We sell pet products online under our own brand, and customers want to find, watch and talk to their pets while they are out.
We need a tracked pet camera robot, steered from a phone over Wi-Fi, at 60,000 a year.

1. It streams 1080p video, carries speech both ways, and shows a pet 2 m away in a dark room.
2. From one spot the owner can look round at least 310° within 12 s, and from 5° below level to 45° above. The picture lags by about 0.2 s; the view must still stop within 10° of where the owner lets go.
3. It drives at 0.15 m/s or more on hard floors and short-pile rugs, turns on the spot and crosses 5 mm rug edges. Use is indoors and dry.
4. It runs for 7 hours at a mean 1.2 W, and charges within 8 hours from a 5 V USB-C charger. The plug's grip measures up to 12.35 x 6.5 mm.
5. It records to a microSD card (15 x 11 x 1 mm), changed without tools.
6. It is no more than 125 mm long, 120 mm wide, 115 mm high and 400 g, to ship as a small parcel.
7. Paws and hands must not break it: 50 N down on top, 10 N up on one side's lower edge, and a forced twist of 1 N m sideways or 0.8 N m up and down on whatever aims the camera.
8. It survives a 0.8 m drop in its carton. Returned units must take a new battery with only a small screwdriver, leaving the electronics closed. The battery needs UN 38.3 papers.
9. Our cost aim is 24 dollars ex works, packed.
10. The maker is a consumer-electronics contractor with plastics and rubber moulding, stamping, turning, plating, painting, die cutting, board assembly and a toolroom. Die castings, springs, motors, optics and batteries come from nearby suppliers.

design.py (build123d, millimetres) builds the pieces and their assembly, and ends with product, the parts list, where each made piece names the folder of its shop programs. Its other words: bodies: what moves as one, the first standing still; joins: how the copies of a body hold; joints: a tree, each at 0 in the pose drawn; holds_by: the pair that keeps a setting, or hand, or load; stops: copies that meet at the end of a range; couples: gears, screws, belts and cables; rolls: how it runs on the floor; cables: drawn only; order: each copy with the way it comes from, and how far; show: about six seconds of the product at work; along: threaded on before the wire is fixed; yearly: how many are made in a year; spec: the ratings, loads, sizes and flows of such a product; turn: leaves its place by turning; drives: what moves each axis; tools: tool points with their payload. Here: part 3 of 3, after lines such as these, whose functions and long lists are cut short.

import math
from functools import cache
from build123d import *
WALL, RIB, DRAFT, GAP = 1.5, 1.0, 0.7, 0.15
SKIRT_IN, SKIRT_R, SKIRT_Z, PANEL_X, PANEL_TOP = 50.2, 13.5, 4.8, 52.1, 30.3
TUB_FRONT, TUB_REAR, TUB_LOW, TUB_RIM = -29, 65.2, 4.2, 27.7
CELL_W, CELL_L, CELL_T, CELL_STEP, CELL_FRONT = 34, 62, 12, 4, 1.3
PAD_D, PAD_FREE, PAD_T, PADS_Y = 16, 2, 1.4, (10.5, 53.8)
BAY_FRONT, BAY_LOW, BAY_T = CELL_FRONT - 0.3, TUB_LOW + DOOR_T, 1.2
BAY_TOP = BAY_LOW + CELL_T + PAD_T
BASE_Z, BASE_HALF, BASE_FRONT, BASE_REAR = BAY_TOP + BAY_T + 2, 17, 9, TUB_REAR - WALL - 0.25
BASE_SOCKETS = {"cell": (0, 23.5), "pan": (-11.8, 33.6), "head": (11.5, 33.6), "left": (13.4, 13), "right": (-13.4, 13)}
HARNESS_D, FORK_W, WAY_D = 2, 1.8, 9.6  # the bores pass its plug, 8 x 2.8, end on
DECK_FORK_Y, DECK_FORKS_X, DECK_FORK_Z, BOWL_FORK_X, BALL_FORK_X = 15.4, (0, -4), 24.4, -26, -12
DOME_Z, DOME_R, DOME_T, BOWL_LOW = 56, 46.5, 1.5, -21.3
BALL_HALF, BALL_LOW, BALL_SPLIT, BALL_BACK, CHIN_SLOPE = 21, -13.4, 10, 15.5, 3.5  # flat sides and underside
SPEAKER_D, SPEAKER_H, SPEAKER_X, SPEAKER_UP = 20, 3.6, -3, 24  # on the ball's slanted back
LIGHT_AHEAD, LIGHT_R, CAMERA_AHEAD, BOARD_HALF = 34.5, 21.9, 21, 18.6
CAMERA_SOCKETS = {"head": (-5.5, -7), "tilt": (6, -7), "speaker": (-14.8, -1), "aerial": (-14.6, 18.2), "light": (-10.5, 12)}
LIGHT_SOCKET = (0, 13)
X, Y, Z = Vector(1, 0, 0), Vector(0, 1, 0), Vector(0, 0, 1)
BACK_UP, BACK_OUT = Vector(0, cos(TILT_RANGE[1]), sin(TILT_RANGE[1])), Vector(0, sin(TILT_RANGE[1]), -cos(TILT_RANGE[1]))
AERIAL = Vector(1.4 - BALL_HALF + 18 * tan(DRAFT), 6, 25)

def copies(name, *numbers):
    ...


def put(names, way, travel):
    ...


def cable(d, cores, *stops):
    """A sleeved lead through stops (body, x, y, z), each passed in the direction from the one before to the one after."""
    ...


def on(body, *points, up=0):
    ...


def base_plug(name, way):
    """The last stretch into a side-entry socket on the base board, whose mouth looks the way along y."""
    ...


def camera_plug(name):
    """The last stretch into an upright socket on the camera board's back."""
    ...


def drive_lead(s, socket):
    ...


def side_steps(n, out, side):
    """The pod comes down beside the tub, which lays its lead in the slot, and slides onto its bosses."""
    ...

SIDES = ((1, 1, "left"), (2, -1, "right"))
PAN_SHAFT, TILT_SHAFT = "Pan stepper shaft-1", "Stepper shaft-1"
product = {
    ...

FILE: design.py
    # Rails
    #   VBUS  5 V 2 A    USB-C socket to the 0.5 A charger; while plugged in it feeds the robot, and the tracks stay off: 1.6 A at most
    #   VBAT  3.7 V 3 A  cell, through its protection, doubled 3 A contacts and the 4 A fuse
    #   VSYS  3.7 V 3 A  behind the main MOSFET: H-bridge 1.34 A and step-up converter 1.65 A, 3.0 A in all with the cell at 3.3 V
    #   +5V   1 A        step-up converter: pan driver 0.17 A; head 0.7 A for camera, Wi-Fi, tilt driver, spotlights and amplifier
    #   VON   10 mA      through the slide switch to the base board's controller, which holds the main MOSFET on; the switch's off contact drains it
    #   +3V3, +2V8, +1V8, +1V2, +0V9  processor, sensor, microphone, Wi-Fi and card, from regulators on the camera board
    # Loads and their leads
    #   drive motors  0.26 A running, limited to 0.67 A: AT8833 H-bridge on the base board, two wires each
    #   pan stepper   0.17 A: ULN2003 on the base board, five wires
    #   tilt stepper  0.17 A: ULN2003 on the camera board, five wires
    #   spotlights, status lamp, light sensor, microphone with its own return: light board, seven wires to the camera board
    #   speaker       amplifier on the camera board, two wires
    # The switch cuts every rail but the charger's. The controller stops the drives when commands cease or the bridge reports a fault;
    # with the cell under 3.3 V it has the camera close the card, lets the main MOSFET go, and sleeps until it is charged.
    # The harness rises on the pan axis and enters on the tilt axis, so it only twists, between forks. Loops give room to plug each lead in.
    "cables": [
        *[drive_lead(s, side) for _, s, side in SIDES],
        cable(HARNESS_D, 5, *on("chassis", (-3.4, -1.8, 20), (-3.5, 0.2, 22.2), (-3.8, 4, 23.9), (-4, 10, 24.4), (DECK_FORKS_X[1], DECK_FORK_Y, DECK_FORK_Z), (-4, 19.5, 25.2), (-3.6, 25, 27.7),
                                (-2, 32, 30.3), (0.2, 37.5, 30.9), (0.4, 41.5, 30.7), (-1.5, 45.4, 29.6), (-5.7, 47.2, 28.3), (-10, 45.4, 26.8), (-11.8, 41.2, 25.4)), *base_plug("pan", 1)),
        cable(1.1, 5, *on("chassis", *[(x, y, BAY_TOP - PAD_T / 2) for x, y in ((13, CELL_FRONT + CELL_L - 2), (13, 44), (10.5, 37.5), (4.5, 34))],
                          (1, 31, 20), *[(BASE_SOCKETS["cell"][0], BASE_SOCKETS["cell"][1] + run, BASE_Z - 1) for run in (4, 0)])),
        cable(HARNESS_D, 6, *base_plug("head", 1)[::-1],
              *on("chassis", (11.5, 41.2, 25.3), (9.7, 45.4, 26.4), (5.4, 47.2, 27.3), (1.1, 45.4, 27.8), (-0.7, 41.2, 28), (0, 33, 27.8), (0.2, 25, 26.7), (0, 19.5, 25),
                  (DECK_FORKS_X[0], DECK_FORK_Y, DECK_FORK_Z), (0, 11, 24), (0, 7, 24), (0, 2, 26)),
              *on("head", (0, 0, 31.6), (-1.9, 0, 36.8), (-6.8, 0, 38.8), (-15, 0, 38.8), (BOWL_FORK_X, 0, 38.5), (-30, 0, 38.5), (-36.2, 0, 41.1), (-38.8, 0, 47.3), (-36.2, 0, 53.4), (-30, 0, DOME_Z)),
              *on("ball", (-BALL_HALF, 0.3, 0), (BALL_FORK_X, 1, 0), (-9, 1.1, 0.2), (-4.6, 1.5, 2.2), (-2.8, 2.4, 6.8), (-2.8, 3.4, 14), (-3, 1.6, 18.4), (-3.4, -2.8, 20.3), (-3.9, -7.2, 18.4),
                  (-4.4, -9, 14), (-5, -8.9, 6), (-5.5, -8.7, -0.7), (-5.5, -10.5, -5.2), up=DOME_Z), *camera_plug("head")),
        cable(HARNESS_D, 5, *on("ball", (7, 9.6, 16.6), (7, 11, 21), (6.9, 9.6, 26.2), (6.7, 4, 30), (6.4, -3.5, 28.4), (6.2, -8, 22), (6, -9, 14), (6, -8.9, 6), (6, -8.7, -0.7), (6, -10.5, -5.2), up=DOME_Z),
              *camera_plug("tilt")),
        cable(1.2, 2, *on("ball", (SPEAKER_X - 3, 28.6, 15.6), (-6.8, 25, 20.4), (-8, 18, 24), (-9.5, 6, 25), (-11.5, -3, 22), (-14, -8.5, 14), (-14.8, -10.4, 4), (-14.8, -11.9, 0.3), up=DOME_Z), *camera_plug("speaker")),
        cable(0.8, 7, *on("ball", *[(LIGHT_SOCKET[0], h - LIGHT_AHEAD, LIGHT_SOCKET[1]) for h in (2, 5.5)], (0, -26.6, 14), (-0.2, -25.6, 17), (-0.8, -26.5, 22), (-3.2, -26.6, 26), (-6.8, -24.6, 25.6), (-9.2, -23, 21),
                          *[(CAMERA_SOCKETS["light"][0] + side, -CAMERA_AHEAD - 1.5, CAMERA_SOCKETS["light"][1] + run) for side, run in ((0.2, 4.5), (0, 0))], up=DOME_Z)),
        cable(0.8, 2, *on("ball", (AERIAL.X + 0.5, AERIAL.Y + 8, AERIAL.Z), (-17.2, 18, 23.6), (-14.6, 19, 19.6), (-12.6, 14, 16), (-10.6, 4, 14.6), (-9, -6, 15.4), (-8.6, -13, 17.2), (-10.6, -17.4, 18.1),
                          (CAMERA_SOCKETS["aerial"][0], 2.5 - CAMERA_AHEAD, CAMERA_SOCKETS["aerial"][1]), up=DOME_Z)),
    ],
    "order": [
        {"put": ["Tub-1"]},
        *[step for n, s, side in SIDES for step in side_steps(n, X * s, side)],
        {"group": "base board", "steps": [{"put": ["Base board-1"]}, put(["Switch-1", "Switch knob-1"], Z, 10), put(["Switch cap-1"], Y, 10)]},
        put(["@base board"], Z, 20),
        put(["Left fender-1", "Right fender-1"], Z, 40),
        {"group": "light board", "steps": [{"put": ["Light board-1"]}, put(["Emitter-1", "Emitter-2", "Microphone-1"], -Y, 10), put(["Microphone boot-1"], -Y, 10)]},
        {"group": "camera", "steps": [{"put": ["Camera board-1"]}, put(["Lens holder-1"], -Y, 10), put(copies("Small screw", 3, 4), Y, 10), put(["Lens barrel-1", "Lens glass-1"], -Y, 15)]},
        {"group": "tilt motor", "steps": [{"put": ["Stepper-1", TILT_SHAFT]}, put(["Motor holder-1"], -X, 20)]},
        {"group": "ball rear", "steps": [{"put": ["Ball rear-1"]}, {"put": ["Speaker-1"], "path": [list(BACK_OUT * -4), [0, -12, 8], [0, -35, 0]]}, {"put": ["Antenna-1"], "path": [[3, 0, 0], [0, -35, 0]]},
                                        {"put": ["@tilt motor"], "path": [[-12, 0, 0], [0, -45, 0]]}, put(copies("Tilt motor screw", 1, 2), X, 15)]},
        {"group": "ball", "steps": [
            {"put": ["Ball front-1"]},
            put(["Sensor window-1", "Status window-1", "Boss-1", "Reflector-1", "Reflector-2", "Lens ring-1"], Y, 35),
            put(["@light board"], Y, 35),
            put(copies("Small screw", 1, 2), Y, 35),
            put(["@camera"], Y, 40),
            put(copies("Camera board screw", 1, 2), Y, 25),
            put(["Flap-1"], Z, 20),
            put(["@ball rear"], Y, 25),
            put(copies("Shell screw", 1, 2), Y, 65),
            put(["Keyed arm-1"], X, 15),
            put(["Bearing arm-1"], -X, 15)]},
        {"group": "head", "steps": [
            {"put": ["Deck-1"]},
            put(["Turntable-1"], -Z, 15),
            put(["Thrust ring-1"], Z, 10),
            put(["Bowl-1"], Z, 10),
            put(copies("Turntable screw", 1, 2, 3), Z, 40),
            {"group": "pan motor", "steps": [{"put": ["Pan stepper-1", PAN_SHAFT]}, put(["Pinion-1"], Z, 10)]},
            put(["@pan motor"], -Z, 20),
            put(copies("Pan motor screw", 1, 2), -Z, 25),
            put(["Light shield-1"], Z, 35),
            put(copies("Shield screw", 1, 2), Z, 45),
            put(["@ball"], Z, 50),
            put(copies("Arm screw", 1, 2, 3, 4), Z, 65),
            {"put": ["Cap-1"], "path": [[0, 0, 1.8], [0, -2.4, 1], [0, 0, 60]]},
            put(copies("Cap screw", 1, 2, 3, 4), -Z, 45)]},
        put(["@head"], Z, 30),
        put(copies("Deck screw", 1, 2, 3, 4) + copies("Base board screw", 1, 2), -Z, 35),
        put(copies("Cell pad", 1, 2), -Z, 20),
        put(["Cell-1"], -Z, 20),
        {"put": ["Cell door-1"], "turn": {"at": [0, TUB_REAR - WALL, BAY_LOW], "axis": [1, 0, 0], "angle": 4}, "path": [[0, -1.5, -0.1], [0, 0, -10]]},
        put(copies("Door screw", 1, 2), -Z, 15),
    ],
    "show": [
        {"move": {"roll": 120}, "seconds": 1.2},
        {"move": {"pan": 70, "tilt": 20}, "seconds": 1.2},
        {"light": True, "seconds": 0.4},
        {"move": {"pan": -110, "tilt": 48}, "seconds": 1.8},
        {"move": {"pan": 0, "tilt": 0, "roll": 0}, "seconds": 1.6},
    ],
    "spec": {"size": [107, 122.7, 102.5], "grams": 350, "volts": 5, "watts": 1.2, "run_hours": 7, "loads": [
        {"on": "Cap-1", "newtons": 50, "way": [0, 0, -1], "at": [0, 12, DOME_Z + 45]},  # a paw or a hand on the dome
        {"on": "Left fender-1", "newtons": 10, "way": [0, 0, 1], "at": [PANEL_X, 0, SKIRT_Z]},  # snatched up by one fender
        {"joint": "pan", "newton_metres": 1},  # twisted by hand against the stops
        {"joint": "tilt", "newton_metres": 0.8}]},
}
